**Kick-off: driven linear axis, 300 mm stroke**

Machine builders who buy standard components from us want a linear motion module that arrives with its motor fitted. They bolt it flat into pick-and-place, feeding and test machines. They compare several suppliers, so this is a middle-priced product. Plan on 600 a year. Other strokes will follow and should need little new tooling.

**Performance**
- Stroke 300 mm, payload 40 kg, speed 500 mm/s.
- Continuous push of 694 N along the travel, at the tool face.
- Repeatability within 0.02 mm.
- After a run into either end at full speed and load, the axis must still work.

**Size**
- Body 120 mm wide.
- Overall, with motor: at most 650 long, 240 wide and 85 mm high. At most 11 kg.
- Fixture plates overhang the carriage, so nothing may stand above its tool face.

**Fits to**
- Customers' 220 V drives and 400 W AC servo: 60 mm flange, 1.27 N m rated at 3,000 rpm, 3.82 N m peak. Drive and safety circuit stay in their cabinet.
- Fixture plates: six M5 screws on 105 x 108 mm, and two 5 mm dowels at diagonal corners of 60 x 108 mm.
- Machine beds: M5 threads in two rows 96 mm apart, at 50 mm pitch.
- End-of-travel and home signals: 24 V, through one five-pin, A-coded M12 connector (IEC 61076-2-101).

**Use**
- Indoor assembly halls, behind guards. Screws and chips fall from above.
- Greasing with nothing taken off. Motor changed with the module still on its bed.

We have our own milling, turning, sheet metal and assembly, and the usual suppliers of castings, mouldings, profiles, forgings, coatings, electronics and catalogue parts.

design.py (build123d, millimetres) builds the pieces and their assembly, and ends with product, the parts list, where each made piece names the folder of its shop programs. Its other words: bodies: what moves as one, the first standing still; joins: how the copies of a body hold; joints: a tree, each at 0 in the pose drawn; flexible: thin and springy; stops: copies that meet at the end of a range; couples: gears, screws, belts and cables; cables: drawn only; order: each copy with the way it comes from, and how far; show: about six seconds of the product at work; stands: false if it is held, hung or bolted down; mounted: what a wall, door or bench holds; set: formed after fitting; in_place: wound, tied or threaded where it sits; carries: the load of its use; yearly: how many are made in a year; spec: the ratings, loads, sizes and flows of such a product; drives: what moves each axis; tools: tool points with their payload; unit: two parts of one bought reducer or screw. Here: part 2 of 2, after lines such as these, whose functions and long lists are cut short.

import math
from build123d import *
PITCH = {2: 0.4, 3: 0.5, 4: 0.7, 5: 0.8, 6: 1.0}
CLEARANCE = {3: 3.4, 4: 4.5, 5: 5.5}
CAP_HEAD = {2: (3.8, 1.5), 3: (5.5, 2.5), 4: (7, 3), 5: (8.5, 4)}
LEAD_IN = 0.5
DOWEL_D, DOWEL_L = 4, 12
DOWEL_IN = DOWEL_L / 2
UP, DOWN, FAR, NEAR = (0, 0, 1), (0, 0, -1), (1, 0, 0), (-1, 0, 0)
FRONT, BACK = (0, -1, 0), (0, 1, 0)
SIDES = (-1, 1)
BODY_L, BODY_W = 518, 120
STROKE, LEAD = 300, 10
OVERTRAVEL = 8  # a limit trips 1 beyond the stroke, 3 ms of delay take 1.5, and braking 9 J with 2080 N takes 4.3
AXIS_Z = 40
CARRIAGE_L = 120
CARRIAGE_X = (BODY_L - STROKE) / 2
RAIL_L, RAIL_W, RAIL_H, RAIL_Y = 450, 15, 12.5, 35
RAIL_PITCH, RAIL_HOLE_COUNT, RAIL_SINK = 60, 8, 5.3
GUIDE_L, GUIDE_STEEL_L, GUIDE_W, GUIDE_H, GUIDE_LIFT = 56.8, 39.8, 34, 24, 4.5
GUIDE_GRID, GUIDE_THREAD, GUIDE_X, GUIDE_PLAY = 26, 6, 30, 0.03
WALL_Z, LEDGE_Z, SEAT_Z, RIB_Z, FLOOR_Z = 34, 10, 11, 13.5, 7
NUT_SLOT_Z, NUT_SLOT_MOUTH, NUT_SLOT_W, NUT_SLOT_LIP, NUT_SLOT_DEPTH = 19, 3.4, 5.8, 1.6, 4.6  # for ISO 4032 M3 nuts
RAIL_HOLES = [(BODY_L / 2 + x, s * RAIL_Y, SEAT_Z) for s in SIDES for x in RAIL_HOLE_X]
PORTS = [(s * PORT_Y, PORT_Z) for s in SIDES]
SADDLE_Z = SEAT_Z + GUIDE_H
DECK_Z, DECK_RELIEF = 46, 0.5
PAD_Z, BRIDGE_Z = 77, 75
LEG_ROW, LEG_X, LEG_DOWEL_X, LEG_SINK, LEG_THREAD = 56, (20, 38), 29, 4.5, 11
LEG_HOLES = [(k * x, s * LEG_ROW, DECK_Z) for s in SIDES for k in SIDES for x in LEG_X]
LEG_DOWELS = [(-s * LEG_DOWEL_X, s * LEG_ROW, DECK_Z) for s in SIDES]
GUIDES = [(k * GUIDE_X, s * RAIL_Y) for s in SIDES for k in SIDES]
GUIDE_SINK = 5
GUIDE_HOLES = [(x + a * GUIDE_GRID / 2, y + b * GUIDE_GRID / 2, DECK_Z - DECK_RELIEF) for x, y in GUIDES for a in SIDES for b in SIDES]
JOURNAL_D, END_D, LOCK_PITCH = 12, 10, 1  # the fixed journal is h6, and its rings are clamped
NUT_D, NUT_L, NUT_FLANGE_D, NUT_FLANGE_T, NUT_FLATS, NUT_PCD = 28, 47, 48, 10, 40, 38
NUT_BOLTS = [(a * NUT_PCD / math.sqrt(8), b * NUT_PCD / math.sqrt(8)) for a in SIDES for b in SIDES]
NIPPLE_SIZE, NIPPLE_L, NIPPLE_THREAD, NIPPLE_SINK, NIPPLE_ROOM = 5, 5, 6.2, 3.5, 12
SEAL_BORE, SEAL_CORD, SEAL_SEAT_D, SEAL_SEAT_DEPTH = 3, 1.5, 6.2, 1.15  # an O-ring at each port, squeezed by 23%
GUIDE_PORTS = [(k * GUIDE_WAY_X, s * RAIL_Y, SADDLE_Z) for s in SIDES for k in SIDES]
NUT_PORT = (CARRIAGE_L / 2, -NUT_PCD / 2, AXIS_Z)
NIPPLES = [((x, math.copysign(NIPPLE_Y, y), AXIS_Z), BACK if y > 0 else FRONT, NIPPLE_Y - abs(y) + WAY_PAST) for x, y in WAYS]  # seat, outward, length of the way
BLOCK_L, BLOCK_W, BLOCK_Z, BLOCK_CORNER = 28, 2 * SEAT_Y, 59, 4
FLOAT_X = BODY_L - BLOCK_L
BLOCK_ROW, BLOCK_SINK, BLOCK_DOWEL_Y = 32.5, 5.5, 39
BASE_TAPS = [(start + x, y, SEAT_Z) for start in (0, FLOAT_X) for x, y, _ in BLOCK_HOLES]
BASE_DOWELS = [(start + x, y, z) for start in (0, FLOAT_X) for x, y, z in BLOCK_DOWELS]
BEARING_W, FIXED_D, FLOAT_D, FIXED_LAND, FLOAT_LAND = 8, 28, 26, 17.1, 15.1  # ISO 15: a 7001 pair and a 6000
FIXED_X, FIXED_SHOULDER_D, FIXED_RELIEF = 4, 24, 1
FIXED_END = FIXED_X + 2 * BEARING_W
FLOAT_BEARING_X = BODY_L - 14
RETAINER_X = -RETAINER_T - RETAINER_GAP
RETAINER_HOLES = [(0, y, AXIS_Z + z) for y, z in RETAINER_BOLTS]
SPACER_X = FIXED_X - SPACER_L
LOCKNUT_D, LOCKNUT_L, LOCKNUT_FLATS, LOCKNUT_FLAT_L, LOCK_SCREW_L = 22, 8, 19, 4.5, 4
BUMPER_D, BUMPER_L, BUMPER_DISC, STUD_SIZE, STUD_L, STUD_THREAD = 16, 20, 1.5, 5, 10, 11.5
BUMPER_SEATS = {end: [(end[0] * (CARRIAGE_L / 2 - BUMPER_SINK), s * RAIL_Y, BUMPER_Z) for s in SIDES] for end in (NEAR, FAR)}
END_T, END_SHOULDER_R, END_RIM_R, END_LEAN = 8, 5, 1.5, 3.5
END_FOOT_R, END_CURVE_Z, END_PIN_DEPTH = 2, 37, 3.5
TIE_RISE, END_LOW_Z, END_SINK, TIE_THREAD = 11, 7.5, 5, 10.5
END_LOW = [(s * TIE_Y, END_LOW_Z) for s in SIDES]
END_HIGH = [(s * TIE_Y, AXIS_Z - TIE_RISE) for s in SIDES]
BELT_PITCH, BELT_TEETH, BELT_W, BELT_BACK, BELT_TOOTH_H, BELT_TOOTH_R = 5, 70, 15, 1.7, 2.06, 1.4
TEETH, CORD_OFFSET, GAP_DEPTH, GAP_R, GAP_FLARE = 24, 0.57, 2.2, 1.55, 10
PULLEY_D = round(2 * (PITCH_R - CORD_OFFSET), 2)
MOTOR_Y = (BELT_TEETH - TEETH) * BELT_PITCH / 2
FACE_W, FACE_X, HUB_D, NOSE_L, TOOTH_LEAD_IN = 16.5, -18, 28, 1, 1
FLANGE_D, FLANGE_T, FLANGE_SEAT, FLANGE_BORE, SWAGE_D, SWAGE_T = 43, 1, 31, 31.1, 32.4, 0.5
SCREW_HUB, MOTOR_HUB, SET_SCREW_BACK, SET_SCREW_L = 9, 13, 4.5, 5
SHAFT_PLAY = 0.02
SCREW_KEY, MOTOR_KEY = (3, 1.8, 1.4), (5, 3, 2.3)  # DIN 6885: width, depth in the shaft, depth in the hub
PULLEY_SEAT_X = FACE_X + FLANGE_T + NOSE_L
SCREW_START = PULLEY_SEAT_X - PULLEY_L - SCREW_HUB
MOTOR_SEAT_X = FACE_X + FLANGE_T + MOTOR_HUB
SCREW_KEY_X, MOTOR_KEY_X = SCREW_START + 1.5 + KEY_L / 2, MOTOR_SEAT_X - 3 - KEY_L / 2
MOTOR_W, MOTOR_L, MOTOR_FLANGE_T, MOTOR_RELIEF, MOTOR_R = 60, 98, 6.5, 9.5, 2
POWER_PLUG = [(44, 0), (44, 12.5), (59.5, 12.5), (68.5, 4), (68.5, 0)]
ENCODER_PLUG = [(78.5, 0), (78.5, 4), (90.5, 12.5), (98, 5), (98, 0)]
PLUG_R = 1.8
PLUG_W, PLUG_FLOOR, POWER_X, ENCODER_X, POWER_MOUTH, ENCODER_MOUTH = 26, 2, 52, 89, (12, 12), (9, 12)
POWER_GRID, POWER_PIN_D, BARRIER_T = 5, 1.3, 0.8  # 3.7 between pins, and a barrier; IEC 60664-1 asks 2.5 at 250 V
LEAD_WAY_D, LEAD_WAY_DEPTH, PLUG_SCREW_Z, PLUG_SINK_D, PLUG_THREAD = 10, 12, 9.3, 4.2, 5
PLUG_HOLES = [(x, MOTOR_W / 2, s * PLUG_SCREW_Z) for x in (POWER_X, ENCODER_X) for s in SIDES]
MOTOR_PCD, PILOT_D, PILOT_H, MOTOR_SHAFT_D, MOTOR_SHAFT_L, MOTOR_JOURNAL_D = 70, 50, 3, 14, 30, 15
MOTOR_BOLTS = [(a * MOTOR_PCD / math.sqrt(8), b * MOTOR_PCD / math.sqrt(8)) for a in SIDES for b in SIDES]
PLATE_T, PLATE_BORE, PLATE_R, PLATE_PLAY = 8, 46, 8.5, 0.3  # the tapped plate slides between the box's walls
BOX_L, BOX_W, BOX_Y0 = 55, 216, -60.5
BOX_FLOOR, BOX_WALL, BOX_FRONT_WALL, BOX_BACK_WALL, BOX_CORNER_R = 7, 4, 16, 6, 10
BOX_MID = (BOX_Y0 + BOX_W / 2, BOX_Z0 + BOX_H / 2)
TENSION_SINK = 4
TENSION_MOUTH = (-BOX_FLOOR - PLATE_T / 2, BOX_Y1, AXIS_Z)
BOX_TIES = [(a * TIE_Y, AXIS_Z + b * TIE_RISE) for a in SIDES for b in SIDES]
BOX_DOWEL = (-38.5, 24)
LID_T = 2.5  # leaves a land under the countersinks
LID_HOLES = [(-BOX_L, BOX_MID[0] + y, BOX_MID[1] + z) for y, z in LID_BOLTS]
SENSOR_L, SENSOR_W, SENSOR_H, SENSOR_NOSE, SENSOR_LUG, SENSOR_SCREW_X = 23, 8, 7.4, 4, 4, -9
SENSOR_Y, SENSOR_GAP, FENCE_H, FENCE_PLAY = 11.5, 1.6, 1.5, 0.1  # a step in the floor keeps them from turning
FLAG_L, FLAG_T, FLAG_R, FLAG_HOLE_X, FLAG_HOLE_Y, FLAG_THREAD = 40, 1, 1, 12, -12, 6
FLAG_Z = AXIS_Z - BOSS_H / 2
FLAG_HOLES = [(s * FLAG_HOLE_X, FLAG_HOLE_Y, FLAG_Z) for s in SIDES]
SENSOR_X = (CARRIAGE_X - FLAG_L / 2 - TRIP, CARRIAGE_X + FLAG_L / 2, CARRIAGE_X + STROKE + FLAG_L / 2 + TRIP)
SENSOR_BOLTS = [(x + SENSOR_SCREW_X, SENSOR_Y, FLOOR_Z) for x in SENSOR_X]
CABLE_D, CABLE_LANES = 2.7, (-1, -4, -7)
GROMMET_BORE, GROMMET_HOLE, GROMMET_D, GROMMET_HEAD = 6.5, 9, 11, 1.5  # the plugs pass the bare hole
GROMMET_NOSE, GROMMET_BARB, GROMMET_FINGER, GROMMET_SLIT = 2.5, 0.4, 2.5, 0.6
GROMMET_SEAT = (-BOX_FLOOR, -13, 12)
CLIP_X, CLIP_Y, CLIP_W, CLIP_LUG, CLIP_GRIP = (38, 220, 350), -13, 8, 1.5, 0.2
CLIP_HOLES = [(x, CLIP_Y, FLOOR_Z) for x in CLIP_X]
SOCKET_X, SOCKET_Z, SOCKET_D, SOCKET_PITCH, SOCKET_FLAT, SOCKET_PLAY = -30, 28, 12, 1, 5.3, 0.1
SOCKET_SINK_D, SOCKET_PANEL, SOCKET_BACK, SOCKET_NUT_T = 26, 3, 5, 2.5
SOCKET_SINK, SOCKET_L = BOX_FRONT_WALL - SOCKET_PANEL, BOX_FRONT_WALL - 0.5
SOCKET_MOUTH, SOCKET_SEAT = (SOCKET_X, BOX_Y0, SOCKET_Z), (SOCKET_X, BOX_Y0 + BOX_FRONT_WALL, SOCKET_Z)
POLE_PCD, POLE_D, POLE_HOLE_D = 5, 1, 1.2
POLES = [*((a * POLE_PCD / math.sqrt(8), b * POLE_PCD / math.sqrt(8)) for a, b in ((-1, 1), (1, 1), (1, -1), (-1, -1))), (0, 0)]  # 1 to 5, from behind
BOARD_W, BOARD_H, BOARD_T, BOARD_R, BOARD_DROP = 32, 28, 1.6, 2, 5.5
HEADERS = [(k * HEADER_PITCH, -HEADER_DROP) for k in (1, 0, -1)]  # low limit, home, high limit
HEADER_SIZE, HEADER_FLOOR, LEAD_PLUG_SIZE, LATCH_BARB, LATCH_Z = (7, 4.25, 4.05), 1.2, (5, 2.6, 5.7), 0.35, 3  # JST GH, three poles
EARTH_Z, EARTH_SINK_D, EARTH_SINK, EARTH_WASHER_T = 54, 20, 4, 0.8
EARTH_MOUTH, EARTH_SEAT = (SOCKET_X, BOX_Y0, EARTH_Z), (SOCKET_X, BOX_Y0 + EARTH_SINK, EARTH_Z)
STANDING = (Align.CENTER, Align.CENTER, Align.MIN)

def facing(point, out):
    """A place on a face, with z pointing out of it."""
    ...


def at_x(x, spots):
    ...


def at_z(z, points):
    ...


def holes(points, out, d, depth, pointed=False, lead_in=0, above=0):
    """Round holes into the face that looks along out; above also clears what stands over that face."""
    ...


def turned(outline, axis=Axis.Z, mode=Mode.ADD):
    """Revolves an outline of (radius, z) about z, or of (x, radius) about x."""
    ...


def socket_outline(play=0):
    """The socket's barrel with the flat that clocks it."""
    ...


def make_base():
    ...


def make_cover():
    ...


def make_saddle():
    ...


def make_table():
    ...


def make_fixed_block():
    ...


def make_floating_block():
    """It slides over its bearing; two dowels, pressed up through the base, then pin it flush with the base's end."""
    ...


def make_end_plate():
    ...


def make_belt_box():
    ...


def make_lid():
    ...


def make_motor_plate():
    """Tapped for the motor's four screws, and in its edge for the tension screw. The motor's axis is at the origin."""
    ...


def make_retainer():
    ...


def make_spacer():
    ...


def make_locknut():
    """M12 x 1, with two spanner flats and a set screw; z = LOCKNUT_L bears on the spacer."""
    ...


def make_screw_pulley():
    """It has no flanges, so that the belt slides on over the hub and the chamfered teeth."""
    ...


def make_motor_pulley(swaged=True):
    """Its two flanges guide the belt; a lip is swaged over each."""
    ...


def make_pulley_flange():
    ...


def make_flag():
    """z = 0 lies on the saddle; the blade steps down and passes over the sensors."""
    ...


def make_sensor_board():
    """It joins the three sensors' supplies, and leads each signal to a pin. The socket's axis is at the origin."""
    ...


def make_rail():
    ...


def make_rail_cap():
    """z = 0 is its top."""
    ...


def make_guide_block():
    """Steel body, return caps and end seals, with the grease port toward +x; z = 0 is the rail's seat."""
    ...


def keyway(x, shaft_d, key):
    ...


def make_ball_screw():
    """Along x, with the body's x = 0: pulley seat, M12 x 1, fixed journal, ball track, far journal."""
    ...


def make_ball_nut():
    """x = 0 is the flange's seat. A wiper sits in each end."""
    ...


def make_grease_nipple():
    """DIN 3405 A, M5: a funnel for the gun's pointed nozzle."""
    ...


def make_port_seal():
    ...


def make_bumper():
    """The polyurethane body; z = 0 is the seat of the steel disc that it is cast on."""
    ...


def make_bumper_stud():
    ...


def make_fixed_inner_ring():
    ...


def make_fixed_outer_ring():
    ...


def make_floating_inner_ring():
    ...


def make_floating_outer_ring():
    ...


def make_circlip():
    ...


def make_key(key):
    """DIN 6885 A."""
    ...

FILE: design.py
def make_belt():
    """In its own plane, with the screw's pulley at the origin and the motor's on +x."""
    land = PULLEY_D / 2
    tooth = land - BELT_TOOTH_H + BELT_TOOTH_R
    runs = [(k * BELT_PITCH, s * tooth) for s in SIDES for k in range(1, round(MOTOR_Y / BELT_PITCH))]
    with BuildPart() as belt:
        with BuildSketch():
            with Locations((MOTOR_Y / 2, 0)):
                SlotCenterToCenter(MOTOR_Y, 2 * (land + BELT_BACK))
                SlotCenterToCenter(MOTOR_Y, 2 * land, mode=Mode.SUBTRACT)
            with Locations(*runs):
                Circle(BELT_TOOTH_R)
            for x, start in ((0, 90), (MOTOR_Y, -90)):
                with Locations((x, 0)), PolarLocations(tooth, TEETH // 2 + 1, start, 180, endpoint=True):
                    Circle(BELT_TOOTH_R)
        extrude(amount=BELT_W / 2, both=True)
    return belt.part


def rotor_outline(play=0):
    """Journal, magnet core, rear journal and encoder disc, as (x, radius)."""
    journal, gap = MOTOR_JOURNAL_D / 2 + play, 10 * play
    return [(14 - play, journal), (14 - play, 15 + gap), (62 + play, 15 + gap), (62 + play, journal), (82 - gap, journal), (82 - gap, 16 + gap), (83 + gap, 16 + gap), (83 + gap, 0)]


def make_motor():
    """Housing, stator, bearings and encoder as one solid. x = 0 is the flange's face; the leads come out toward +y."""
    with BuildPart() as motor:
        with BuildSketch(Plane.YZ):
            RectangleRounded(MOTOR_W, MOTOR_W, MOTOR_R)
        extrude(amount=MOTOR_FLANGE_T)
        with BuildSketch(Plane.YZ.offset(MOTOR_FLANGE_T)) as body:
            Rectangle(MOTOR_W, MOTOR_W - 2 * MOTOR_RELIEF)
            Rectangle(MOTOR_W - 2 * MOTOR_RELIEF, MOTOR_W)
            fillet(body.vertices(), MOTOR_R)
        extrude(amount=MOTOR_L - MOTOR_FLANGE_T)
        chamfer(motor.edges().group_by(Axis.X)[-1], 0.7)
        holes([(x, MOTOR_W / 2, 0) for x in (POWER_X, ENCODER_X)], BACK, LEAD_WAY_D, LEAD_WAY_DEPTH)
        holes(PLUG_HOLES, BACK, 2, PLUG_THREAD)
        turned([(0, 0), (0, (PILOT_D - SHAFT_PLAY) / 2), (LEAD_IN - PILOT_H, (PILOT_D - SHAFT_PLAY) / 2), (-PILOT_H, PILOT_D / 2 - LEAD_IN), (-PILOT_H, 0)], Axis.X)
        turned([(-PILOT_H, 0), (-PILOT_H, MOTOR_JOURNAL_D / 2 + 0.03), *rotor_outline(0.03)], Axis.X, Mode.SUBTRACT)
        holes(at_x(0, MOTOR_BOLTS), NEAR, CLEARANCE[4], MOTOR_FLANGE_T)
    return motor.part


def connector(outline, x, mouth, rows, pitch, pin_d, barrier=0):
    """y = 0 lies on the motor. The keyed socket looks toward +y, and has a pocket on each side for its sealed plug's latches."""
    floor = Plane((x, PLUG_FLOOR, 0), x_dir=FAR, z_dir=BACK)
    screws = [(x, PLUG_FLOOR, s * PLUG_SCREW_Z) for s in SIDES]
    with BuildPart() as housing:
        with BuildSketch():
            Polygon(*reversed(outline), align=None)
        extrude(amount=PLUG_W / 2, both=True)
        fillet([e for e in housing.edges() if e.center().Y > 0], PLUG_R)
        with BuildSketch(floor):
            RectangleRounded(*mouth, 1)
            with Locations((0, mouth[1] / 2)):
                Rectangle(2, 1.5, mode=Mode.SUBTRACT)
        extrude(amount=PLUG_W, mode=Mode.SUBTRACT)
        with BuildSketch(floor.offset(2.5)):
            Rectangle(mouth[0] + 1.6, 4)
        extrude(amount=1.5, mode=Mode.SUBTRACT)
        with BuildSketch(floor):
            with GridLocations(pitch, pitch, rows, rows):
                Circle(pin_d / 2)
        extrude(amount=4)
        if barrier:
            with BuildSketch(floor):
                Rectangle(2 * pitch, barrier)
                Rectangle(barrier, 2 * pitch)
            extrude(amount=6)
        holes(screws, BACK, 2.2, PLUG_FLOOR)
        holes(screws, BACK, PLUG_SINK_D, 0, above=PLUG_W)
    return housing.part


def make_power_connector():
    return connector(POWER_PLUG, POWER_X, POWER_MOUTH, 2, POWER_GRID, POWER_PIN_D, BARRIER_T)


def make_encoder_connector():
    return connector(ENCODER_PLUG, ENCODER_X, ENCODER_MOUTH, 3, 2, 1)


def make_motor_shaft():
    r = (MOTOR_SHAFT_D - SHAFT_PLAY) / 2
    with BuildPart() as shaft:
        turned([(-MOTOR_SHAFT_L, 0), (-MOTOR_SHAFT_L, r - LEAD_IN), (LEAD_IN - MOTOR_SHAFT_L, r), (MOTOR_SEAT_X, r), (MOTOR_SEAT_X, MOTOR_JOURNAL_D / 2), *rotor_outline()], Axis.X)
        keyway(MOTOR_KEY_X, MOTOR_SHAFT_D, MOTOR_KEY)
    return shaft.part


def make_sensor():
    """It looks up at the origin; the cable leaves toward -x."""
    with BuildPart() as sensor:
        with Locations((SENSOR_NOSE - SENSOR_L / 2, 0, 0)):
            Box(SENSOR_L, SENSOR_W, SENSOR_H, align=STANDING)
        with Locations((SENSOR_SCREW_X, 0, SENSOR_LUG)):
            Box(CAP_HEAD[3][0] + 1, SENSOR_W, SENSOR_H, align=STANDING, mode=Mode.SUBTRACT)
        holes([(SENSOR_SCREW_X, 0, SENSOR_LUG)], UP, 3.2, SENSOR_LUG)
    return sensor.part


def make_cable_clip():
    """The screw is at the origin; the bridge grips three cables side by side."""
    near, far, high, wall = CABLE_LANES[2] - CLIP_Y - 1.5, CABLE_LANES[0] - CLIP_Y + 1.5, CABLE_D - CLIP_GRIP, 1.2
    with BuildPart() as clip:
        with BuildSketch(Plane.YZ):
            Polygon((-CLIP_W / 2, 0), (near, 0), (near, high), (far, high), (far, 0), (far + wall, 0), (far + wall, high + wall), (near - wall, high + wall),
                    (near - wall, CLIP_LUG), (-CLIP_W / 2, CLIP_LUG), align=None)
        extrude(amount=CLIP_W / 2, both=True)
        holes([(0, 0, CLIP_LUG)], UP, 3.2, CLIP_LUG)
    return clip.part


def make_grommet():
    """An open snap bushing, which is sprung over the cables. Its head lies on z = 0, and two barbed fingers catch behind the wall."""
    bore, body, head = GROMMET_BORE / 2, GROMMET_HOLE / 2 - 0.05, GROMMET_D / 2
    catch, tip = BOX_FLOOR + 0.1, BOX_FLOOR + GROMMET_NOSE
    with BuildPart() as grommet:
        turned([(bore, catch), (GROMMET_HOLE / 2 + GROMMET_BARB, catch), (body - 0.3, tip), (bore, tip)])
        Box(GROMMET_D, GROMMET_FINGER, tip, align=STANDING, mode=Mode.INTERSECT)
        turned([(bore + 0.5, -GROMMET_HEAD), (head, -GROMMET_HEAD), (head, 0), (body, 0), (body, catch), (bore, catch), (bore, 0.5 - GROMMET_HEAD)])
        with Locations(*((0, s * (GROMMET_FINGER + GROMMET_SLIT) / 2, 1) for s in SIDES)):
            Box(GROMMET_D, GROMMET_SLIT, tip, align=STANDING, mode=Mode.SUBTRACT)
        Box(GROMMET_SLIT, GROMMET_D, 2 * tip, align=(Align.CENTER, Align.MIN, Align.CENTER), mode=Mode.SUBTRACT)
    return grommet.part


def make_earth_washer():
    """DIN 6798 A for M4, with its teeth pressed down."""
    with BuildPart() as washer:
        with BuildSketch():
            Circle(4)
            Circle(2.15, mode=Mode.SUBTRACT)
            with PolarLocations(4, 11):
                Rectangle(1.8, 0.3, mode=Mode.SUBTRACT)
        extrude(amount=EARTH_WASHER_T)
    return washer.part


def make_socket():
    """z = 0 is its seat on the wall's inside. The pins stand in the threaded barrel, and their tails in the board."""
    flatted, bore, depth = socket_outline(), 8.4, 9
    with BuildPart() as socket:
        turned([(0, -SOCKET_BACK), (5.5, -SOCKET_BACK), (5.5, -2), (8, -2), (8, 0), (0, 0)])
        extrude(flatted, SOCKET_PANEL, UP)
        turned([(0, SOCKET_PANEL), (SOCKET_D / 2, SOCKET_PANEL), (SOCKET_D / 2, SOCKET_L - LEAD_IN), (SOCKET_D / 2 - LEAD_IN, SOCKET_L), (0, SOCKET_L)])
        with Locations((0, SOCKET_FLAT, SOCKET_PANEL)):
            Box(SOCKET_D, SOCKET_D, SOCKET_L, align=(Align.CENTER, Align.MIN, Align.MIN), mode=Mode.SUBTRACT)
        with BuildSketch(Plane.XY.offset(SOCKET_L)):
            Circle(bore / 2)
            with Locations((0, bore / 2)):
                Circle(0.7, mode=Mode.SUBTRACT)
        extrude(amount=-depth, mode=Mode.SUBTRACT)
        tail = SOCKET_BACK + BOARD_T + 1
        with Locations(*((u, v, -tail) for u, v in POLES)):
            Cylinder(POLE_D / 2, tail + SOCKET_L - 3, align=STANDING)
    return socket.part


def make_socket_nut():
    with BuildPart() as nut:
        with BuildSketch():
            RegularPolygon(7.5, 6, major_radius=False)
            Circle(SOCKET_D / 2, mode=Mode.SUBTRACT)
        extrude(amount=SOCKET_NUT_T)
    return nut.part


def plug_outline(play=0):
    """One corner is cut off, as the key."""
    w, h = LEAD_PLUG_SIZE[0] / 2 + play, LEAD_PLUG_SIZE[1] / 2 + play
    with BuildSketch() as outline:
        Polygon((-w, -h), (w, -h), (w, h - 0.6), (w - 0.6, h), (-w, h), align=None)
    return outline.sketch


def make_sensor_header():
    """z = 0 lies on the board. The plug's latch catches under the nib on its -y side."""
    mouth = Plane.XY.offset(HEADER_FLOOR) * plug_outline(0.05)
    side, top = -HEADER_SIZE[1] / 2, HEADER_SIZE[2]
    with BuildPart() as header:
        Box(*HEADER_SIZE, align=STANDING)
        extrude(mouth, top, UP, mode=Mode.SUBTRACT)
        with BuildSketch(Plane.YZ):
            Polygon((side, top), (side - LATCH_BARB - 0.05, LATCH_Z), (side, LATCH_Z), align=None)
        extrude(amount=1, both=True)
    return header.part


def make_sensor_plug():
    """As it sits in its header. The latch hangs from its back."""
    body = Plane.XY.offset(HEADER_FLOOR) * plug_outline()
    top, hook, t = HEADER_FLOOR + LEAD_PLUG_SIZE[2], -HEADER_SIZE[1] / 2 - 0.05, 0.45
    arm, catch = hook - LATCH_BARB - 0.05, LATCH_Z - 0.05
    with BuildPart() as plug:
        extrude(body, LEAD_PLUG_SIZE[2], UP)
        with BuildSketch(Plane.YZ):
            Polygon((0, top), (arm - t, top), (arm - t, HEADER_FLOOR), (arm, HEADER_FLOOR), (hook, catch - 0.5), (hook, catch), (arm, catch), (arm, top - t), (0, top - t), align=None)
        extrude(amount=1, both=True)
    return plug.part


def shank(size, length, top=0):
    c = min(0.12 * size, 0.6)
    return [(size / 2, top), (size / 2, c - length), (size / 2 - c, -length), (0, -length)]


def hex_socket(z, across, depth):
    with BuildSketch(Plane.XY.offset(z)) as key:
        RegularPolygon(across / 2, 6, major_radius=False)
    extrude(key.sketch, -depth, mode=Mode.SUBTRACT)


def make_cap_screw(size, length):
    """ISO 4762."""
    head, key = CAP_HEAD[size]
    with BuildPart() as screw:
        turned([(0, size), (head / 2 - size / 12, size), (head / 2, 0.9 * size), (head / 2, 0), *shank(size, length)])
        hex_socket(size, key, 0.55 * size)
    return screw.part


def make_countersunk_screw(length):
    """ISO 10642, M3."""
    with BuildPart() as screw:
        turned([(0, 0), (3.36, 0), *shank(3, length, -1.86)])
        hex_socket(0, 2, 1.3)
    return screw.part


def make_button_screw(size, length):
    """ISO 7380."""
    dome = [(size * r, size * z) for r, z in ((0, 0.55), (0.39, 0.55), (0.7, 0.38), (0.86, 0.22), (0.95, 0.08), (0.95, 0))]
    with BuildPart() as screw:
        turned([*dome, *shank(size, length)])
        hex_socket(0.55 * size, (size + 1) / 2, size / 3)
    return screw.part


def make_slot_nut():
    """ISO 4032, M3."""
    with BuildPart() as nut:
        with BuildSketch():
            RegularPolygon(2.75, 6, major_radius=False)
            Circle(1.5, mode=Mode.SUBTRACT)
        extrude(amount=2.4)
        turned([(0, 0), (2.7, 0), (3.3, 0.35), (3.3, 2.05), (2.7, 2.4), (0, 2.4)], mode=Mode.INTERSECT)
    return nut.part


def make_set_screw(size, length):
    """ISO 4026."""
    with BuildPart() as screw:
        turned([(0, 0), *shank(size, length)])
        hex_socket(0, size / 2, size / 2)
    return screw.part


def make_dowel():
    """ISO 2338."""
    with BuildPart() as dowel:
        Cylinder(DOWEL_D / 2, DOWEL_L, align=STANDING)
        chamfer(dowel.edges().filter_by(GeomType.CIRCLE), 0.4)
    return dowel.part


def on_axis(x, y=0, out=FAR):
    """For round pieces: z along the shaft, y up."""
    return Plane((x, y, AXIS_Z), x_dir=(0, out[0], 0), z_dir=out).location


def set_screws(hub, bore, key):
    """One on the key and one across it."""
    z = hub - SET_SCREW_BACK
    return [facing((bore / 2 - key[1] + key[0] + SET_SCREW_L, 0, z), FAR), facing((0, (bore - SHAFT_PLAY) / 2 + SET_SCREW_L, z), BACK)]


if __name__ == "__main__":
    carriage = Pos(CARRIAGE_X, 0, 0)
    nut_place = carriage * Pos(CARRIAGE_L / 2, 0, AXIS_Z)
    motor_place = Pos(0, MOTOR_Y, AXIS_Z)
    screw_wheel, motor_wheel = on_axis(SCREW_START) * Rot(0, 0, 90), on_axis(MOTOR_SEAT_X, MOTOR_Y, NEAR) * Rot(0, 0, 90)
    socket_place = Plane(SOCKET_SEAT, FAR, FRONT).location
    board_place = socket_place * Pos(0, 0, -SOCKET_BACK) * Rot(0, 180, 0)
    header_places = [board_place * Pos(u, v, BOARD_T) for u, v in HEADERS]
    bumper_places = [carriage * facing(p, end) for end, seats in BUMPER_SEATS.items() for p in seats]
    port_places = [carriage * facing(p, DOWN) for p in GUIDE_PORTS] + [carriage * facing(NUT_PORT, FAR)]
    pair_places = [on_axis(FIXED_X), on_axis(FIXED_END, out=NEAR)]  # back to back: the outer rings' wide faces meet
    rail, cap, guide, flange, dowel = make_rail(), make_rail_cap(), make_guide_block(), make_pulley_flange(), make_dowel()
    bumper, stud, nipple, seal = make_bumper(), make_bumper_stud(), make_grease_nipple(), make_port_seal()
    inner, outer, sensor, cable_clip = make_fixed_inner_ring(), make_fixed_outer_ring(), make_sensor(), make_cable_clip()
    header, plug, slot_nut = make_sensor_header(), make_sensor_plug(), make_slot_nut()
    m3x6, m3x8, m4x10, m4x16 = make_cap_screw(3, 6), make_cap_screw(3, 8), make_cap_screw(4, 10), make_cap_screw(4, 16)
    m5x12, m5x16, m5x50 = make_cap_screw(5, 12), make_cap_screw(5, 16), make_cap_screw(5, 50)
    m2x6, lid_screw, flag_screw, set_screw = make_cap_screw(2, 6), make_countersunk_screw(10), make_button_screw(3, 6), make_set_screw(4, SET_SCREW_L)
    nut_screw, motor_screw = make_button_screw(5, 20), make_button_screw(4, 20)
    assembly = Compound(children=[
        Pos(0, 0, 0) * make_base(),  # Base-1
        Pos(0, 0, 0) * make_cover(),  # Cover-1
        Pos(BODY_L, 0, 0) * make_end_plate(),  # End plate-1
        Pos(0, 0, 0) * make_fixed_block(),  # Fixed block-1
        Pos(FLOAT_X, 0, 0) * make_floating_block(),  # Floating block-1
        Pos(0, 0, 0) * make_belt_box(),  # Belt box-1
        Plane((-BOX_L, *BOX_MID), x_dir=FRONT, z_dir=NEAR).location * make_lid(),  # Lid-1
        *[Pos(BODY_L / 2, s * RAIL_Y, SEAT_Z) * rail for s in SIDES],  # Rail
        *[Pos(p) * cap for p in at_z(SEAT_Z + RAIL_H, RAIL_HOLES)],  # Rail cap
        *[place * bumper for place in bumper_places],  # Bumper
        *[place * stud for place in bumper_places],  # Bumper stud
        carriage * make_saddle(),  # Saddle-1
        carriage * make_table(),  # Table-1
        *[carriage * Pos(x, y, SEAT_Z) * Rot(0, 0, 180 * (x > 0)) * guide for x, y in GUIDES],  # Guide block
        carriage * Pos(0, 0, FLAG_Z) * make_flag(),  # Flag-1
        nut_place * make_ball_nut(),  # Ball nut-1
        *[carriage * facing(seat, out) * nipple for seat, out, _ in NIPPLES],  # Grease nipple
        *[place * Pos(0, 0, -SEAL_SEAT_DEPTH / 2) * seal for place in port_places],  # Port seal
        Pos(0, 0, AXIS_Z) * make_ball_screw(),  # Ball screw-1
        *[place * inner for place in pair_places],  # Fixed bearing inner ring
        *[place * outer for place in pair_places],  # Fixed bearing outer ring
        on_axis(FLOAT_BEARING_X) * make_floating_inner_ring(),  # Floating bearing inner ring-1
        on_axis(FLOAT_BEARING_X) * make_floating_outer_ring(),  # Floating bearing outer ring-1
        on_axis(FLOAT_BEARING_X + BEARING_W) * make_circlip(),  # Circlip-1
        on_axis(RETAINER_X) * make_retainer(),  # Retainer-1
        on_axis(SPACER_X) * make_spacer(),  # Spacer-1
        on_axis(SPACER_X - LOCKNUT_L) * make_locknut(),  # Locknut-1
        Pos(SPACER_X - LOCKNUT_L / 2, 0, AXIS_Z + JOURNAL_D / 2 + LOCK_SCREW_L) * make_set_screw(3, LOCK_SCREW_L),  # Locknut set screw-1
        screw_wheel * make_screw_pulley(),  # Screw pulley-1
        motor_wheel * make_motor_pulley(),  # Motor pulley-1
        *[motor_wheel * facing((0, 0, MOTOR_HUB + FLANGE_T + z), out) * flange for z, out in ((0, DOWN), (FACE_W, UP))],  # Pulley flange
        *[screw_wheel * place * set_screw for place in set_screws(SCREW_HUB, END_D, SCREW_KEY)],  # Pulley set screw
        *[motor_wheel * place * set_screw for place in set_screws(MOTOR_HUB, MOTOR_SHAFT_D, MOTOR_KEY)],  # Pulley set screw
        Pos(SCREW_KEY_X, 0, AXIS_Z + END_D / 2 - SCREW_KEY[1]) * make_key(SCREW_KEY),  # Screw key-1
        motor_place * Pos(MOTOR_KEY_X, 0, MOTOR_SHAFT_D / 2 - MOTOR_KEY[1]) * make_key(MOTOR_KEY),  # Motor key-1
        on_axis(FACE_X - FACE_W / 2) * make_belt(),  # Belt-1
        motor_place * make_motor(),  # Servo motor-1
        motor_place * make_motor_shaft(),  # Motor shaft-1
        motor_place * Pos(0, MOTOR_W / 2, 0) * make_power_connector(),  # Power connector-1
        motor_place * Pos(0, MOTOR_W / 2, 0) * make_encoder_connector(),  # Encoder connector-1
        on_axis(-BOX_FLOOR - PLATE_T, MOTOR_Y) * make_motor_plate(),  # Motor plate-1
        facing(TENSION_MOUTH, BACK) * Pos(0, 0, -TENSION_SINK) * make_cap_screw(4, 12),  # Tension screw-1
        *[Pos(x, SENSOR_Y, FLOOR_Z) * sensor for x in SENSOR_X],  # Proximity sensor
        *[Pos(p) * cable_clip for p in CLIP_HOLES],  # Cable clip
        Plane(GROMMET_SEAT, x_dir=BACK, z_dir=FAR).location * make_grommet(),  # Grommet-1
        socket_place * make_socket(),  # Sensor socket-1
        socket_place * Pos(0, 0, SOCKET_PANEL) * make_socket_nut(),  # Socket nut-1
        board_place * make_sensor_board(),  # Sensor board-1
        *[place * header for place in header_places],  # Sensor header
        *[place * plug for place in header_places],  # Sensor plug
        facing(EARTH_SEAT, FRONT) * make_earth_washer(),  # Earth washer-1
        facing(EARTH_SEAT, FRONT) * Pos(0, 0, EARTH_WASHER_T) * make_button_screw(4, 8),  # Earth screw-1
        *[Pos(p) * m4x16 for p in at_z(SEAT_Z + RAIL_H - RAIL_SINK, RAIL_HOLES)],  # Rail screw
        *[carriage * Pos(x, y, z - GUIDE_SINK) * m4x10 for x, y, z in GUIDE_HOLES],  # Guide screw
        *[carriage * facing(p, DOWN) * m4x16 for p in at_z(SADDLE_Z + LEG_SINK, LEG_HOLES)],  # Table screw
        *[carriage * Pos(p) * dowel for p in at_z(DECK_Z - DOWEL_IN, LEG_DOWELS)],  # Table dowel
        *[carriage * facing(p, DOWN) * flag_screw for p in at_z(FLAG_Z - FLAG_T, FLAG_HOLES)],  # Flag screw
        *[nut_place * facing(p, FAR) * nut_screw for p in at_x(NUT_FLANGE_T, NUT_BOLTS)],  # Nut screw
        *[Pos(p) * m5x50 for p in at_z(BLOCK_Z - BLOCK_SINK, BASE_TAPS)],  # Block screw
        *[Pos(p) * dowel for p in at_z(SEAT_Z - DOWEL_IN, BASE_DOWELS)],  # Block dowel
        *[facing((RETAINER_X, y, z), NEAR) * m4x16 for _, y, z in RETAINER_HOLES],  # Retainer screw
        facing((-DOWEL_IN, *BOX_DOWEL), FAR) * dowel,  # Box dowel-1
        *[facing(p, NEAR) * m5x16 for p in at_x(-BOX_FLOOR, BOX_TIES)],  # Box screw
        *[motor_place * facing(p, FAR) * motor_screw for p in at_x(MOTOR_FLANGE_T, MOTOR_BOLTS)],  # Motor screw
        *[motor_place * facing((x, y + PLUG_FLOOR, z), BACK) * m2x6 for x, y, z in PLUG_HOLES],  # Connector screw
        *[facing(p, NEAR) * m4x16 for p in at_x(-BOX_FLOOR, PORTS)],  # Cover screw
        *[facing(p, NEAR) * dowel for p in at_x(BODY_L + END_PIN_DEPTH, PORTS)],  # Cover pin
        *[facing(p, FAR) * m5x12 for p in at_x(BODY_L + END_T - END_SINK, END_LOW + END_HIGH)],  # End plate screw
        *[facing((x - LID_T, y, z), NEAR) * lid_screw for x, y, z in LID_HOLES],  # Lid screw
        *[Pos(p) * m3x8 for p in at_z(FLOOR_Z + SENSOR_LUG, SENSOR_BOLTS)],  # Sensor screw
        *[Pos(p) * Rot(180, 0, 0) * slot_nut for p in at_z(FLOOR_Z - NUT_SLOT_LIP, SENSOR_BOLTS)],  # Sensor nut
        *[Pos(p) * m3x6 for p in at_z(FLOOR_Z + CLIP_LUG, CLIP_HOLES)],  # Clip screw
    ])


def copies(name, last, first=1):
    return [f"{name}-{k}" for k in range(first, last + 1)]


def put(names, way, travel):
    return {"put": [names] if isinstance(names, str) else names, "from": list(way), "travel": travel}


def thread(male, d, pitch, start, end):
    return {"male": male, "d": d, "pitch": pitch, "from": list(start), "to": list(end)}


def sensor_cable(k):
    """From a sensor along its lane in the channel, through the grommet, to its plug."""
    x, lane, low = SENSOR_X[k] + SENSOR_NOSE - SENSOR_L, CABLE_LANES[k], FLOOR_Z + (CABLE_D - CLIP_GRIP) / 2
    angle, bunch, swerve = math.radians(120 * k - 30), CABLE_D / math.sqrt(3), 26
    y, z = bunch * math.cos(angle), bunch * math.sin(angle)
    through = [((at, GROMMET_SEAT[1] + y, GROMMET_SEAT[2] + z), NEAR) for at in (GROMMET_NOSE + 1, -BOX_FLOOR - GROMMET_HEAD - 1)]
    clips = [((c + s * CLIP_W / 2, lane, low), NEAR) for c in reversed(CLIP_X) if c < x - swerve for s in (1, -1)]
    back = SOCKET_SEAT[1] + SOCKET_BACK + BOARD_T + HEADER_FLOOR + LEAD_PLUG_SIZE[2]
    way = [((x, SENSOR_Y, FLOOR_Z + SENSOR_H / 2), NEAR), *([((x - swerve, lane, low), NEAR)] if k else []), *clips,
           *through, ((SOCKET_X - HEADERS[k][0], back, SOCKET_Z + HEADERS[k][1]), FRONT)]
    return {"d": CABLE_D, "finish": "black rubber", "through": [["frame", list(p), list(d)] for p, d in way]}


def motor_lead(x, z, d, colour):
    """From a connector's pins down to the winding or the encoder."""
    y = MOTOR_Y + MOTOR_W / 2
    return {"d": d, "finish": f"{colour} plastic", "through": [["frame", [x, y - depth, AXIS_Z + z], FRONT] for depth in (0, LEAD_WAY_DEPTH)]}


CORES = ((-1, -1, "red"), (-1, 1, "white"), (1, -1, "black"), (1, 1, "green"))  # U, V, W and earth
ANODISED = "#bebeb4 anodised aluminium"
MOTOR = "AC servo motor 220 V 400 W, 60 frame, 1.27 N m at 3000 rpm, with encoder"
BALL_SCREW = "rolled ball screw 16 x 10 C7, ends machined, with four-hole flanged nut, oversize balls for zero play, axial grease port"
FIXED_BEARING = "sealed angular contact ball bearing 7001, 12 x 28 x 8, P5, one of a matched DB pair with light preload"
BUMPER = "polyurethane stop buffer 16 x 20, 95 Shore A, on a steel disc with stud M5 x 10"

product = {
    "name": "Ball screw linear module 120 x 300 with folded-back 400 W servo",
    "yearly": 600,
    "pieces": {
        "Base": {"folder": "base", "material": "aluminium 6063-T6", "finish": ANODISED},
        "Cover": {"folder": "cover", "material": "aluminium 6063-T6", "finish": ANODISED},
        "Saddle": {"folder": "saddle", "material": "aluminium 6063-T6", "finish": ANODISED},
        "Table": {"folder": "table", "material": "aluminium 6063-T6", "finish": ANODISED},
        "Fixed block": {"folder": "fixed_block", "material": "aluminium 6061-T6", "finish": ANODISED},

        "Floating block": {"folder": "floating_block", "material": "aluminium 6061-T6", "finish": ANODISED},
        "End plate": {"folder": "end_plate", "material": "aluminium 6061-T6", "finish": ANODISED},
        "Belt box": {"folder": "belt_box", "material": "aluminium 6061-T6", "finish": ANODISED},
        "Lid": {"folder": "lid", "material": "aluminium 5052-H32", "finish": ANODISED},
        "Motor plate": {"folder": "motor_plate", "material": "mild steel S235", "finish": "zinc steel"},
        "Retainer": {"folder": "retainer", "material": "steel C45", "finish": "blackened steel"},
        "Spacer": {"folder": "spacer", "material": "steel C45", "finish": "blackened steel"},
        "Locknut": {"folder": "locknut", "material": "steel C45", "finish": "blackened steel"},
        "Screw pulley": {"folder": "screw_pulley", "material": "aluminium 6061-T6", "finish": "anodised aluminium"},
        "Motor pulley": {"folder": "motor_pulley", "material": "aluminium 6061-T6", "finish": "anodised aluminium", "set": True},
        "Pulley flange": {"folder": "pulley_flange", "material": "aluminium 5052-H32", "finish": "anodised aluminium"},
        "Flag": {"folder": "flag", "material": "steel DC01", "finish": "zinc steel"},
        "Sensor board": {"folder": "sensor_board", "material": "FR4", "finish": "green plastic"},
        "Bumper": {"bought": BUMPER, "material": "TPU", "finish": "black plastic", "grams": 4.5},
        "Bumper stud": {"bought": BUMPER, "material": "steel", "finish": "zinc steel", "grams": 3.7,
                        "threads": [thread(True, STUD_SIZE, PITCH[STUD_SIZE], (0, 0, 0), (0, 0, -STUD_L))]},
        "Rail cap": {"bought": "rail hole cap C4, 7.5 x 1.1", "material": "acetal (POM)", "finish": "black plastic", "grams": 0.07},
        "Rail": {"bought": "linear guide rail size 15, 15 x 12.5 x 450", "material": "steel", "finish": "steel", "grams": 560},
        "Guide block": {"bought": "recirculating ball guide block size 15, 34 x 24, sealed, with top grease port", "material": "steel", "finish": "steel", "grams": 150,
                        "threads": [thread(False, 4, PITCH[4], (a * GUIDE_GRID / 2, b * GUIDE_GRID / 2, GUIDE_H), (a * GUIDE_GRID / 2, b * GUIDE_GRID / 2, GUIDE_H - GUIDE_THREAD)) for a in SIDES for b in SIDES]},
        "Ball screw": {"bought": BALL_SCREW, "material": "steel", "finish": "steel", "grams": 750,
                       "threads": [thread(True, JOURNAL_D, LOCK_PITCH, (PULLEY_SEAT_X, 0, 0), (SPACER_X + 2, 0, 0))]},
        "Ball nut": {"bought": BALL_SCREW, "material": "steel", "finish": "steel", "grams": 240},
        "Grease nipple": {"bought": "funnel-type grease nipple DIN 3405 A M5", "material": "brass", "finish": "brass", "grams": 1.5,
                          "threads": [thread(True, NIPPLE_SIZE, PITCH[NIPPLE_SIZE], (0, 0, 0), (0, 0, -NIPPLE_L))]},
        "Port seal": {"bought": "ORING 3x1.5", "material": "rubber NBR"},
        "Fixed bearing inner ring": {"bought": FIXED_BEARING, "material": "steel", "finish": "steel", "grams": 7},
        "Fixed bearing outer ring": {"bought": FIXED_BEARING, "material": "steel", "finish": "steel", "grams": 15},
        "Floating bearing inner ring": {"bought": "BEARING 6000"},
        "Floating bearing outer ring": {"bought": "BEARING 6000"},
        "Circlip": {"bought": "circlip DIN 471 10 x 1", "material": "spring steel", "finish": "blackened steel", "grams": 0.4, "flexible": True},
        "Screw key": {"bought": "parallel key DIN 6885 A 3 x 3 x 20", "material": "steel", "finish": "steel", "grams": 1.4},
        "Motor key": {"bought": "parallel key DIN 6885 A 5 x 5 x 20", "material": "steel", "finish": "steel", "grams": 3.7},
        "Belt": {"bought": "timing belt HTD 350-5M-15, glass cords", "material": "rubber CR", "finish": "black rubber", "grams": 20},
        "Servo motor": {"bought": MOTOR, "material": "aluminium", "finish": "#bebeb4 paint", "grams": 1025,
                        "threads": [thread(False, 2, PITCH[2], (x, y, z), (x, y - PLUG_THREAD, z)) for x, y, z in PLUG_HOLES]},
        "Motor shaft": {"bought": MOTOR, "material": "steel", "finish": "steel", "grams": 350},
        # Both connectors and their four screws are parts of the motor as it is sold
        "Power connector": {"bought": "keyed latching power inlet connector, 4-pole, three phases and earth, 250 V 10 A, IP65 when mated", "material": "PBT", "finish": "#bebeb4 plastic", "grams": 15},
        "Encoder connector": {"bought": "keyed latching signal connector, 9-pole, 30 V 1 A, IP65 when mated", "material": "PBT", "finish": "#bebeb4 plastic", "grams": 10},
        "Grommet": {"bought": "open thick-panel snap bushing, bore 6.5, for a 9 hole in walls to 7", "material": "PA6", "finish": "black plastic", "grams": 0.4},
        "Proximity sensor": {"bought": "inductive proximity sensor 12 to 24 V 15 mA, NPN normally closed, range 2.5 mm, IP68, with oil-proof cable",
                             "material": "PBT", "finish": "black plastic", "grams": 10},
        "Sensor plug": {"bought": "keyed latching crimp plug JST GHR-03V-S, 3 poles, 50 V 1 A", "material": "PBT", "finish": "white plastic", "grams": 0.1},
        "Sensor header": {"bought": "board connector JST BM03B-GHS-TBT, 3 poles, 50 V 1 A", "material": "PA6", "finish": "white plastic", "grams": 0.2},
        "Cable clip": {"bought": "screw-down nylon cable clip 9 x 2.5", "material": "PA6", "finish": "white plastic", "grams": 0.4},
        "Sensor socket": {"bought": "M12 rear-mount panel connector, A-coded, 5 male pins with solder tails, 60 V 4 A", "material": "brass", "finish": "nickel", "grams": 12,
                          "threads": [thread(True, SOCKET_D, SOCKET_PITCH, (0, 0, 0), (0, 0, SOCKET_L))]},
        "Socket nut": {"bought": "panel nut M12 x 1, 15 across flats", "material": "brass", "finish": "nickel", "grams": 1.8,
                       "threads": [thread(False, SOCKET_D, SOCKET_PITCH, (0, 0, 0), (0, 0, SOCKET_NUT_T))]},
        **{name: {"bought": "ISO4762 M4x16"} for name in ("Rail screw", "Table screw", "Retainer screw", "Cover screw")},
        **{name: {"bought": "ISO2338 4x12"} for name in ("Table dowel", "Block dowel", "Box dowel", "Cover pin")},
        "Connector screw": {"bought": "ISO4762 M2x6"},
        "Guide screw": {"bought": "ISO4762 M4x10"},
        "Nut screw": {"bought": "ISO7380 M5x20"},
        "Motor screw": {"bought": "ISO7380 M4x20"},
        "Tension screw": {"bought": "ISO4762 M4x12"},
        "Box screw": {"bought": "ISO4762 M5x16"},
        "Sensor screw": {"bought": "ISO4762 M3x8"},
        "Sensor nut": {"bought": "ISO4032 M3"},
        "Clip screw": {"bought": "ISO4762 M3x6"},
        "Block screw": {"bought": "ISO4762 M5x50"},
        "End plate screw": {"bought": "ISO4762 M5x12"},
        "Earth washer": {"bought": "serrated lock washer DIN 6798 A 4.3", "material": "spring steel", "finish": "zinc steel", "grams": 0.2},
        "Earth screw": {"bought": "ISO7380 M4x8"},
        "Lid screw": {"bought": "ISO10642 M3x10"},
        "Flag screw": {"bought": "ISO7380 M3x6"},
        "Pulley set screw": {"bought": "ISO4026 M4x5"},
        "Locknut set screw": {"bought": "brass-tipped set screw M3 x 4", "material": "steel", "finish": "blackened steel", "grams": 0.2,
                              "threads": [thread(True, 3, PITCH[3], (0, 0, 0), (0, 0, -LOCK_SCREW_L))]},
    },
    "bodies": {
        "frame": ["Base-1"],
        "carriage": ["Saddle-1", "Table-1", "Flag-1", "Ball nut-1", *copies("Grease nipple", 5), *copies("Port seal", 5), *copies("Guide block", 4),
                     *copies("Guide screw", 16), *copies("Table screw", 8), *copies("Table dowel", 2), *copies("Flag screw", 2), *copies("Nut screw", 4),
                     *copies("Bumper", 4), *copies("Bumper stud", 4)],
        "screw": ["Ball screw-1", *copies("Fixed bearing inner ring", 2), "Floating bearing inner ring-1", "Circlip-1", "Spacer-1", "Locknut-1",
                  "Locknut set screw-1", "Screw key-1", "Screw pulley-1", *copies("Pulley set screw", 2)],
        "rotor": ["Motor shaft-1", "Motor key-1", "Motor pulley-1", *copies("Pulley flange", 2), *copies("Pulley set screw", 4, 3)],
    },
    "joins": [  # the dowels are m6, and 0.02 to 0.04 tight
        *([pin, "Base-1", "press"] for pin in copies("Block dowel", 4)),
        *([pin, "Saddle-1", "press"] for pin in copies("Table dowel", 2)),
        *([pin, "End plate-1", "press"] for pin in copies("Cover pin", 2)),
        ["Box dowel-1", "Fixed block-1", "press"],
        ["Floating bearing inner ring-1", "Ball screw-1", "press"],
        ["Circlip-1", "Ball screw-1", "snap"],
        ["Grommet-1", "Belt box-1", "snap"],
        *([cap, f"Rail-{k // RAIL_HOLE_COUNT + 1}", "press"] for k, cap in enumerate(copies("Rail cap", 16))),
        *([part, "Sensor board-1", "solder"] for part in ("Sensor socket-1", *copies("Sensor header", 3))),
        *([f"Sensor plug-{k}", f"Sensor header-{k}", "snap"] for k in (1, 2, 3)),
        *(["Motor pulley-1", ring, "stake"] for ring in copies("Pulley flange", 2)),
    ],
    "joints": [
        {"name": "travel", "type": "slide", "on": "frame", "moves": "carriage", "at": [CARRIAGE_X, 0, AXIS_Z], "axis": FAR, "range": [-OVERTRAVEL, STROKE + OVERTRAVEL]},
        {"name": "screw", "type": "hinge", "on": "frame", "moves": "screw", "at": [FIXED_X + BEARING_W, 0, AXIS_Z], "axis": FAR},
        {"name": "motor", "type": "hinge", "on": "frame", "moves": "rotor", "at": [0, MOTOR_Y, AXIS_Z], "axis": FAR},
    ],
    "stops": [
        {"joint": "travel", "at": -OVERTRAVEL, "between": ["Bumper-1", "Fixed block-1"]},
        {"joint": "travel", "at": STROKE + OVERTRAVEL, "between": ["Bumper-3", "Floating block-1"]},
    ],
    "couples": [
        {"follows": "screw", "drive": "travel", "ratio": -360 / LEAD, "between": ["Ball screw-1", "Ball nut-1"], "unit": True},
        {"follows": "motor", "drive": "screw", "between": ["Motor pulley-1", "Screw pulley-1"], "belt": "Belt-1"},
    ],
    # 1.27 N m rated and 3.82 peak at 3000 rpm, through 1:1 and a lead of 10 at 87%
    "drives": [{"joint": "travel", "by": ["Servo motor-1", "Motor shaft-1"], "rated": 694, "peak": 2080, "speed": 500, "brake": False}],
    "tools": [{"on": "Table-1", "at": [CARRIAGE_X, 0, PAD_Z], "payload_kg": 40}],
    "carries": [{"on": ["Table-1"], "newtons": 400}],
    # The servo drive, its supply and the stop circuit stand in a cabinet; the module's wiring ends at its three connectors and its earth screw.
    #   220 V AC, 2.8 A rated, 8.5 A peak: drive output U, V, W and earth -> Power connector-1 -> cables 5 to 8, 0.75 mm2 -> winding and frame;
    #     a 10 A breaker feeds the drive, whose thermal model guards the winding against overload
    #   earth: cabinet's earth bar -> ring lug under Earth screw-1 -> box, fixed block and base, whose mating faces are left bare
    #   5 V, 0.2 A: drive's encoder port, serial pair -> Encoder connector-1 -> cable 4 -> the encoder in the motor's rear end
    #   24 V, 45 mA: cabinet supply and 0.5 A fuse -> sensor socket pins 1 (+) and 3 (0 V) -> sensor board -> poles 1 and 3 of each header
    #     and plug -> the three sensor cables, 3 x 0.14 mm2
    #   low limit, home, high limit: Proximity sensor-1, -2, -3 -> cables 1, 2, 3 -> pole 2 of plugs 1, 2, 3 -> socket pins 2, 5, 4 -> drive inputs;
    #     each output is on while the flag is away, so a broken lead stops the axis
    #   stop button: safety relay -> the drive's torque-off input. The motor has no brake, as the axis lies flat.
    "cables": [*(sensor_cable(k) for k in range(3)), motor_lead(ENCODER_X, 0, 4, "black"),
               *(motor_lead(POWER_X + a * POWER_GRID / 2, b * POWER_GRID / 2, 1.8, colour) for a, b, colour in CORES)],
    # All screws go in with medium thread-locker, except the earth screw, which has its serrated washer.
    "order": [
        {"put": ["Base-1"]},
        put(copies("Block dowel", 2), UP, 40),
        put(copies("Rail", 2), UP, 40),
        put(copies("Rail screw", 16), UP, 40),  # the back rail is clamped to a gauge bar, which has the spacing of the carriage's blocks
        put(copies("Rail cap", 16), UP, 20),
        put(copies("Sensor nut", 3), FAR, 450),
        put(copies("Proximity sensor", 3) + copies("Cable clip", 3), UP, 40),
        put(copies("Sensor screw", 3) + copies("Clip screw", 3), UP, 40),
        {"group": "fixed end", "steps": [
            {"put": ["Fixed block-1"]},
            put("Box dowel-1", NEAR, 20),
            put(["Fixed bearing outer ring-2", "Fixed bearing inner ring-2"], NEAR, 30),  # narrow face first
            put(["Fixed bearing outer ring-1", "Fixed bearing inner ring-1"], NEAR, 30),  # wide face first, so that the pair's V mark closes
            put("Retainer-1", NEAR, 20),
            put(copies("Retainer screw", 4), NEAR, 25),
        ]},
        put("@fixed end", UP, 40),
        put(copies("Block screw", 4), UP, 65),
        {"group": "carriage", "steps": [
            {"put": ["Saddle-1"]},
            put(copies("Table dowel", 2), UP, 25),
            *(put(f"Grease nipple-{k}", out, 15) for k, (_, out, _) in enumerate(NIPPLES, 1)),
            *(put([f"Bumper-{k}", f"Bumper stud-{k}"], NEAR if k < 3 else FAR, 25) for k in (1, 2, 3, 4)),
            put(copies("Port seal", 4), DOWN, 20),  # a dab of grease keeps each in its seat
            put("Port seal-5", FAR, 10),
            put(copies("Guide block", 4), DOWN, 25),
            put(copies("Guide screw", 16), UP, 35),
            put("Table-1", UP, 25),
            put(copies("Table screw", 8), DOWN, 45),
            put("Flag-1", DOWN, 15),
            put(copies("Flag screw", 2), DOWN, 20),
        ]},
        put("@carriage", FAR, 495),
        {"group": "spindle", "steps": [
            {"put": ["Ball screw-1", "Ball nut-1"]},
            put(["Floating bearing inner ring-1", "Floating bearing outer ring-1"], FAR, 20),
            put("Circlip-1", FAR, 10),
        ]},
        put("@spindle", FAR, 570),
        put(copies("Nut screw", 4), FAR, 25),  # they get their torque at the far end, through the floating block, once both bearings centre the screw
        put("Spacer-1", NEAR, 55),
        put("Locknut-1", NEAR, 45),
        put("Locknut set screw-1", UP, 20),
        put("Screw key-1", UP, 20),
        put("Screw pulley-1", NEAR, 35),
        put("Pulley set screw-1", UP, 20),
        put("Pulley set screw-2", FRONT, 20),
        put("Floating block-1", FAR, 50),
        put(copies("Block dowel", 4, 3), DOWN, 25),  # through the base, into the block
        put(copies("Block screw", 8, 5), UP, 65),
        {"group": "junction", "steps": [{"put": ["Sensor board-1"]}, put(copies("Sensor header", 3), BACK, 10), put("Sensor socket-1", FRONT, 10)]},
        {"group": "box", "steps": [
            {"put": ["Belt box-1"]},
            {"put": ["@junction"], "path": [[0, 20, 0], [-45, 0, 0]]},
            put("Socket nut-1", FRONT, 20),
            put("Motor plate-1", NEAR, 55),
            put("Tension screw-1", BACK, 20),
        ]},
        put("@box", NEAR, 50),
        put(copies("Box screw", 4), NEAR, 70),
        put("Grommet-1", NEAR, 60),
        *({"put": [plug], "path": [[0, 6, 0], [-45, 0, 0]]} for plug in reversed(copies("Sensor plug", 3))),
        {"group": "motor wheel", "steps": [{"put": ["Motor pulley-1"]}, put("Pulley flange-1", FAR, 20), put("Pulley flange-2", NEAR, 10)]},
        {"group": "motor", "steps": [
            {"put": ["Servo motor-1", "Motor shaft-1"]},
            put(["Power connector-1", "Encoder connector-1"], BACK, 15),  # the motor comes with both connectors and their leads fitted
            put(copies("Connector screw", 4), BACK, 20),
            put("Motor key-1", UP, 30),
            put("@motor wheel", NEAR, 35),
            put("Pulley set screw-3", UP, 30),
            put("Pulley set screw-4", BACK, 30),
        ]},
        put("@motor", FAR, 45),
        put(copies("Motor screw", 4), FAR, 115),  # they get their torque once the belt is on and the tension screw is set
        {"put": ["Belt-1"], "in_place": "wound"},  # it is endless: with the motor pushed in, it is hooked over the flanges and slid onto the plain pulley
        put("Cover-1", FAR, 530),
        put(copies("Cover screw", 2), NEAR, 70),
        {"group": "end plate", "steps": [{"put": ["End plate-1"]}, put(copies("Cover pin", 2), NEAR, 15)]},
        put("@end plate", FAR, 20),
        put(copies("End plate screw", 4), FAR, 25),
        put("Earth washer-1", FRONT, 25),
        put("Earth screw-1", FRONT, 20),
        put("Lid-1", NEAR, 15),
        put(copies("Lid screw", 4), NEAR, 20),
    ],
    "show": [
        {"move": {"travel": STROKE}, "seconds": 1.5},
        {"move": {"travel": STROKE / 3}, "seconds": 1.2},
        {"move": {"travel": 2 * STROKE / 3}, "seconds": 0.8},
        {"move": {"travel": STROKE}, "seconds": 0.8},
        {"move": {"travel": 0}, "seconds": 1.7},
    ],
    "stands": False,  # it is bolted into a machine, whose guard keeps hands from the carriage and the open side slots
    "mounted": ["Base-1"],
    "spec": {
        "size": [583.5, 218, None],
        "grams": 9000,
        "volts": 220,
        "watts": 400,
        "loads": [{"on": "Table-1", "newtons": 694, "way": FAR, "at": [CARRIAGE_X, 0, PAD_Z]}],
    },
}
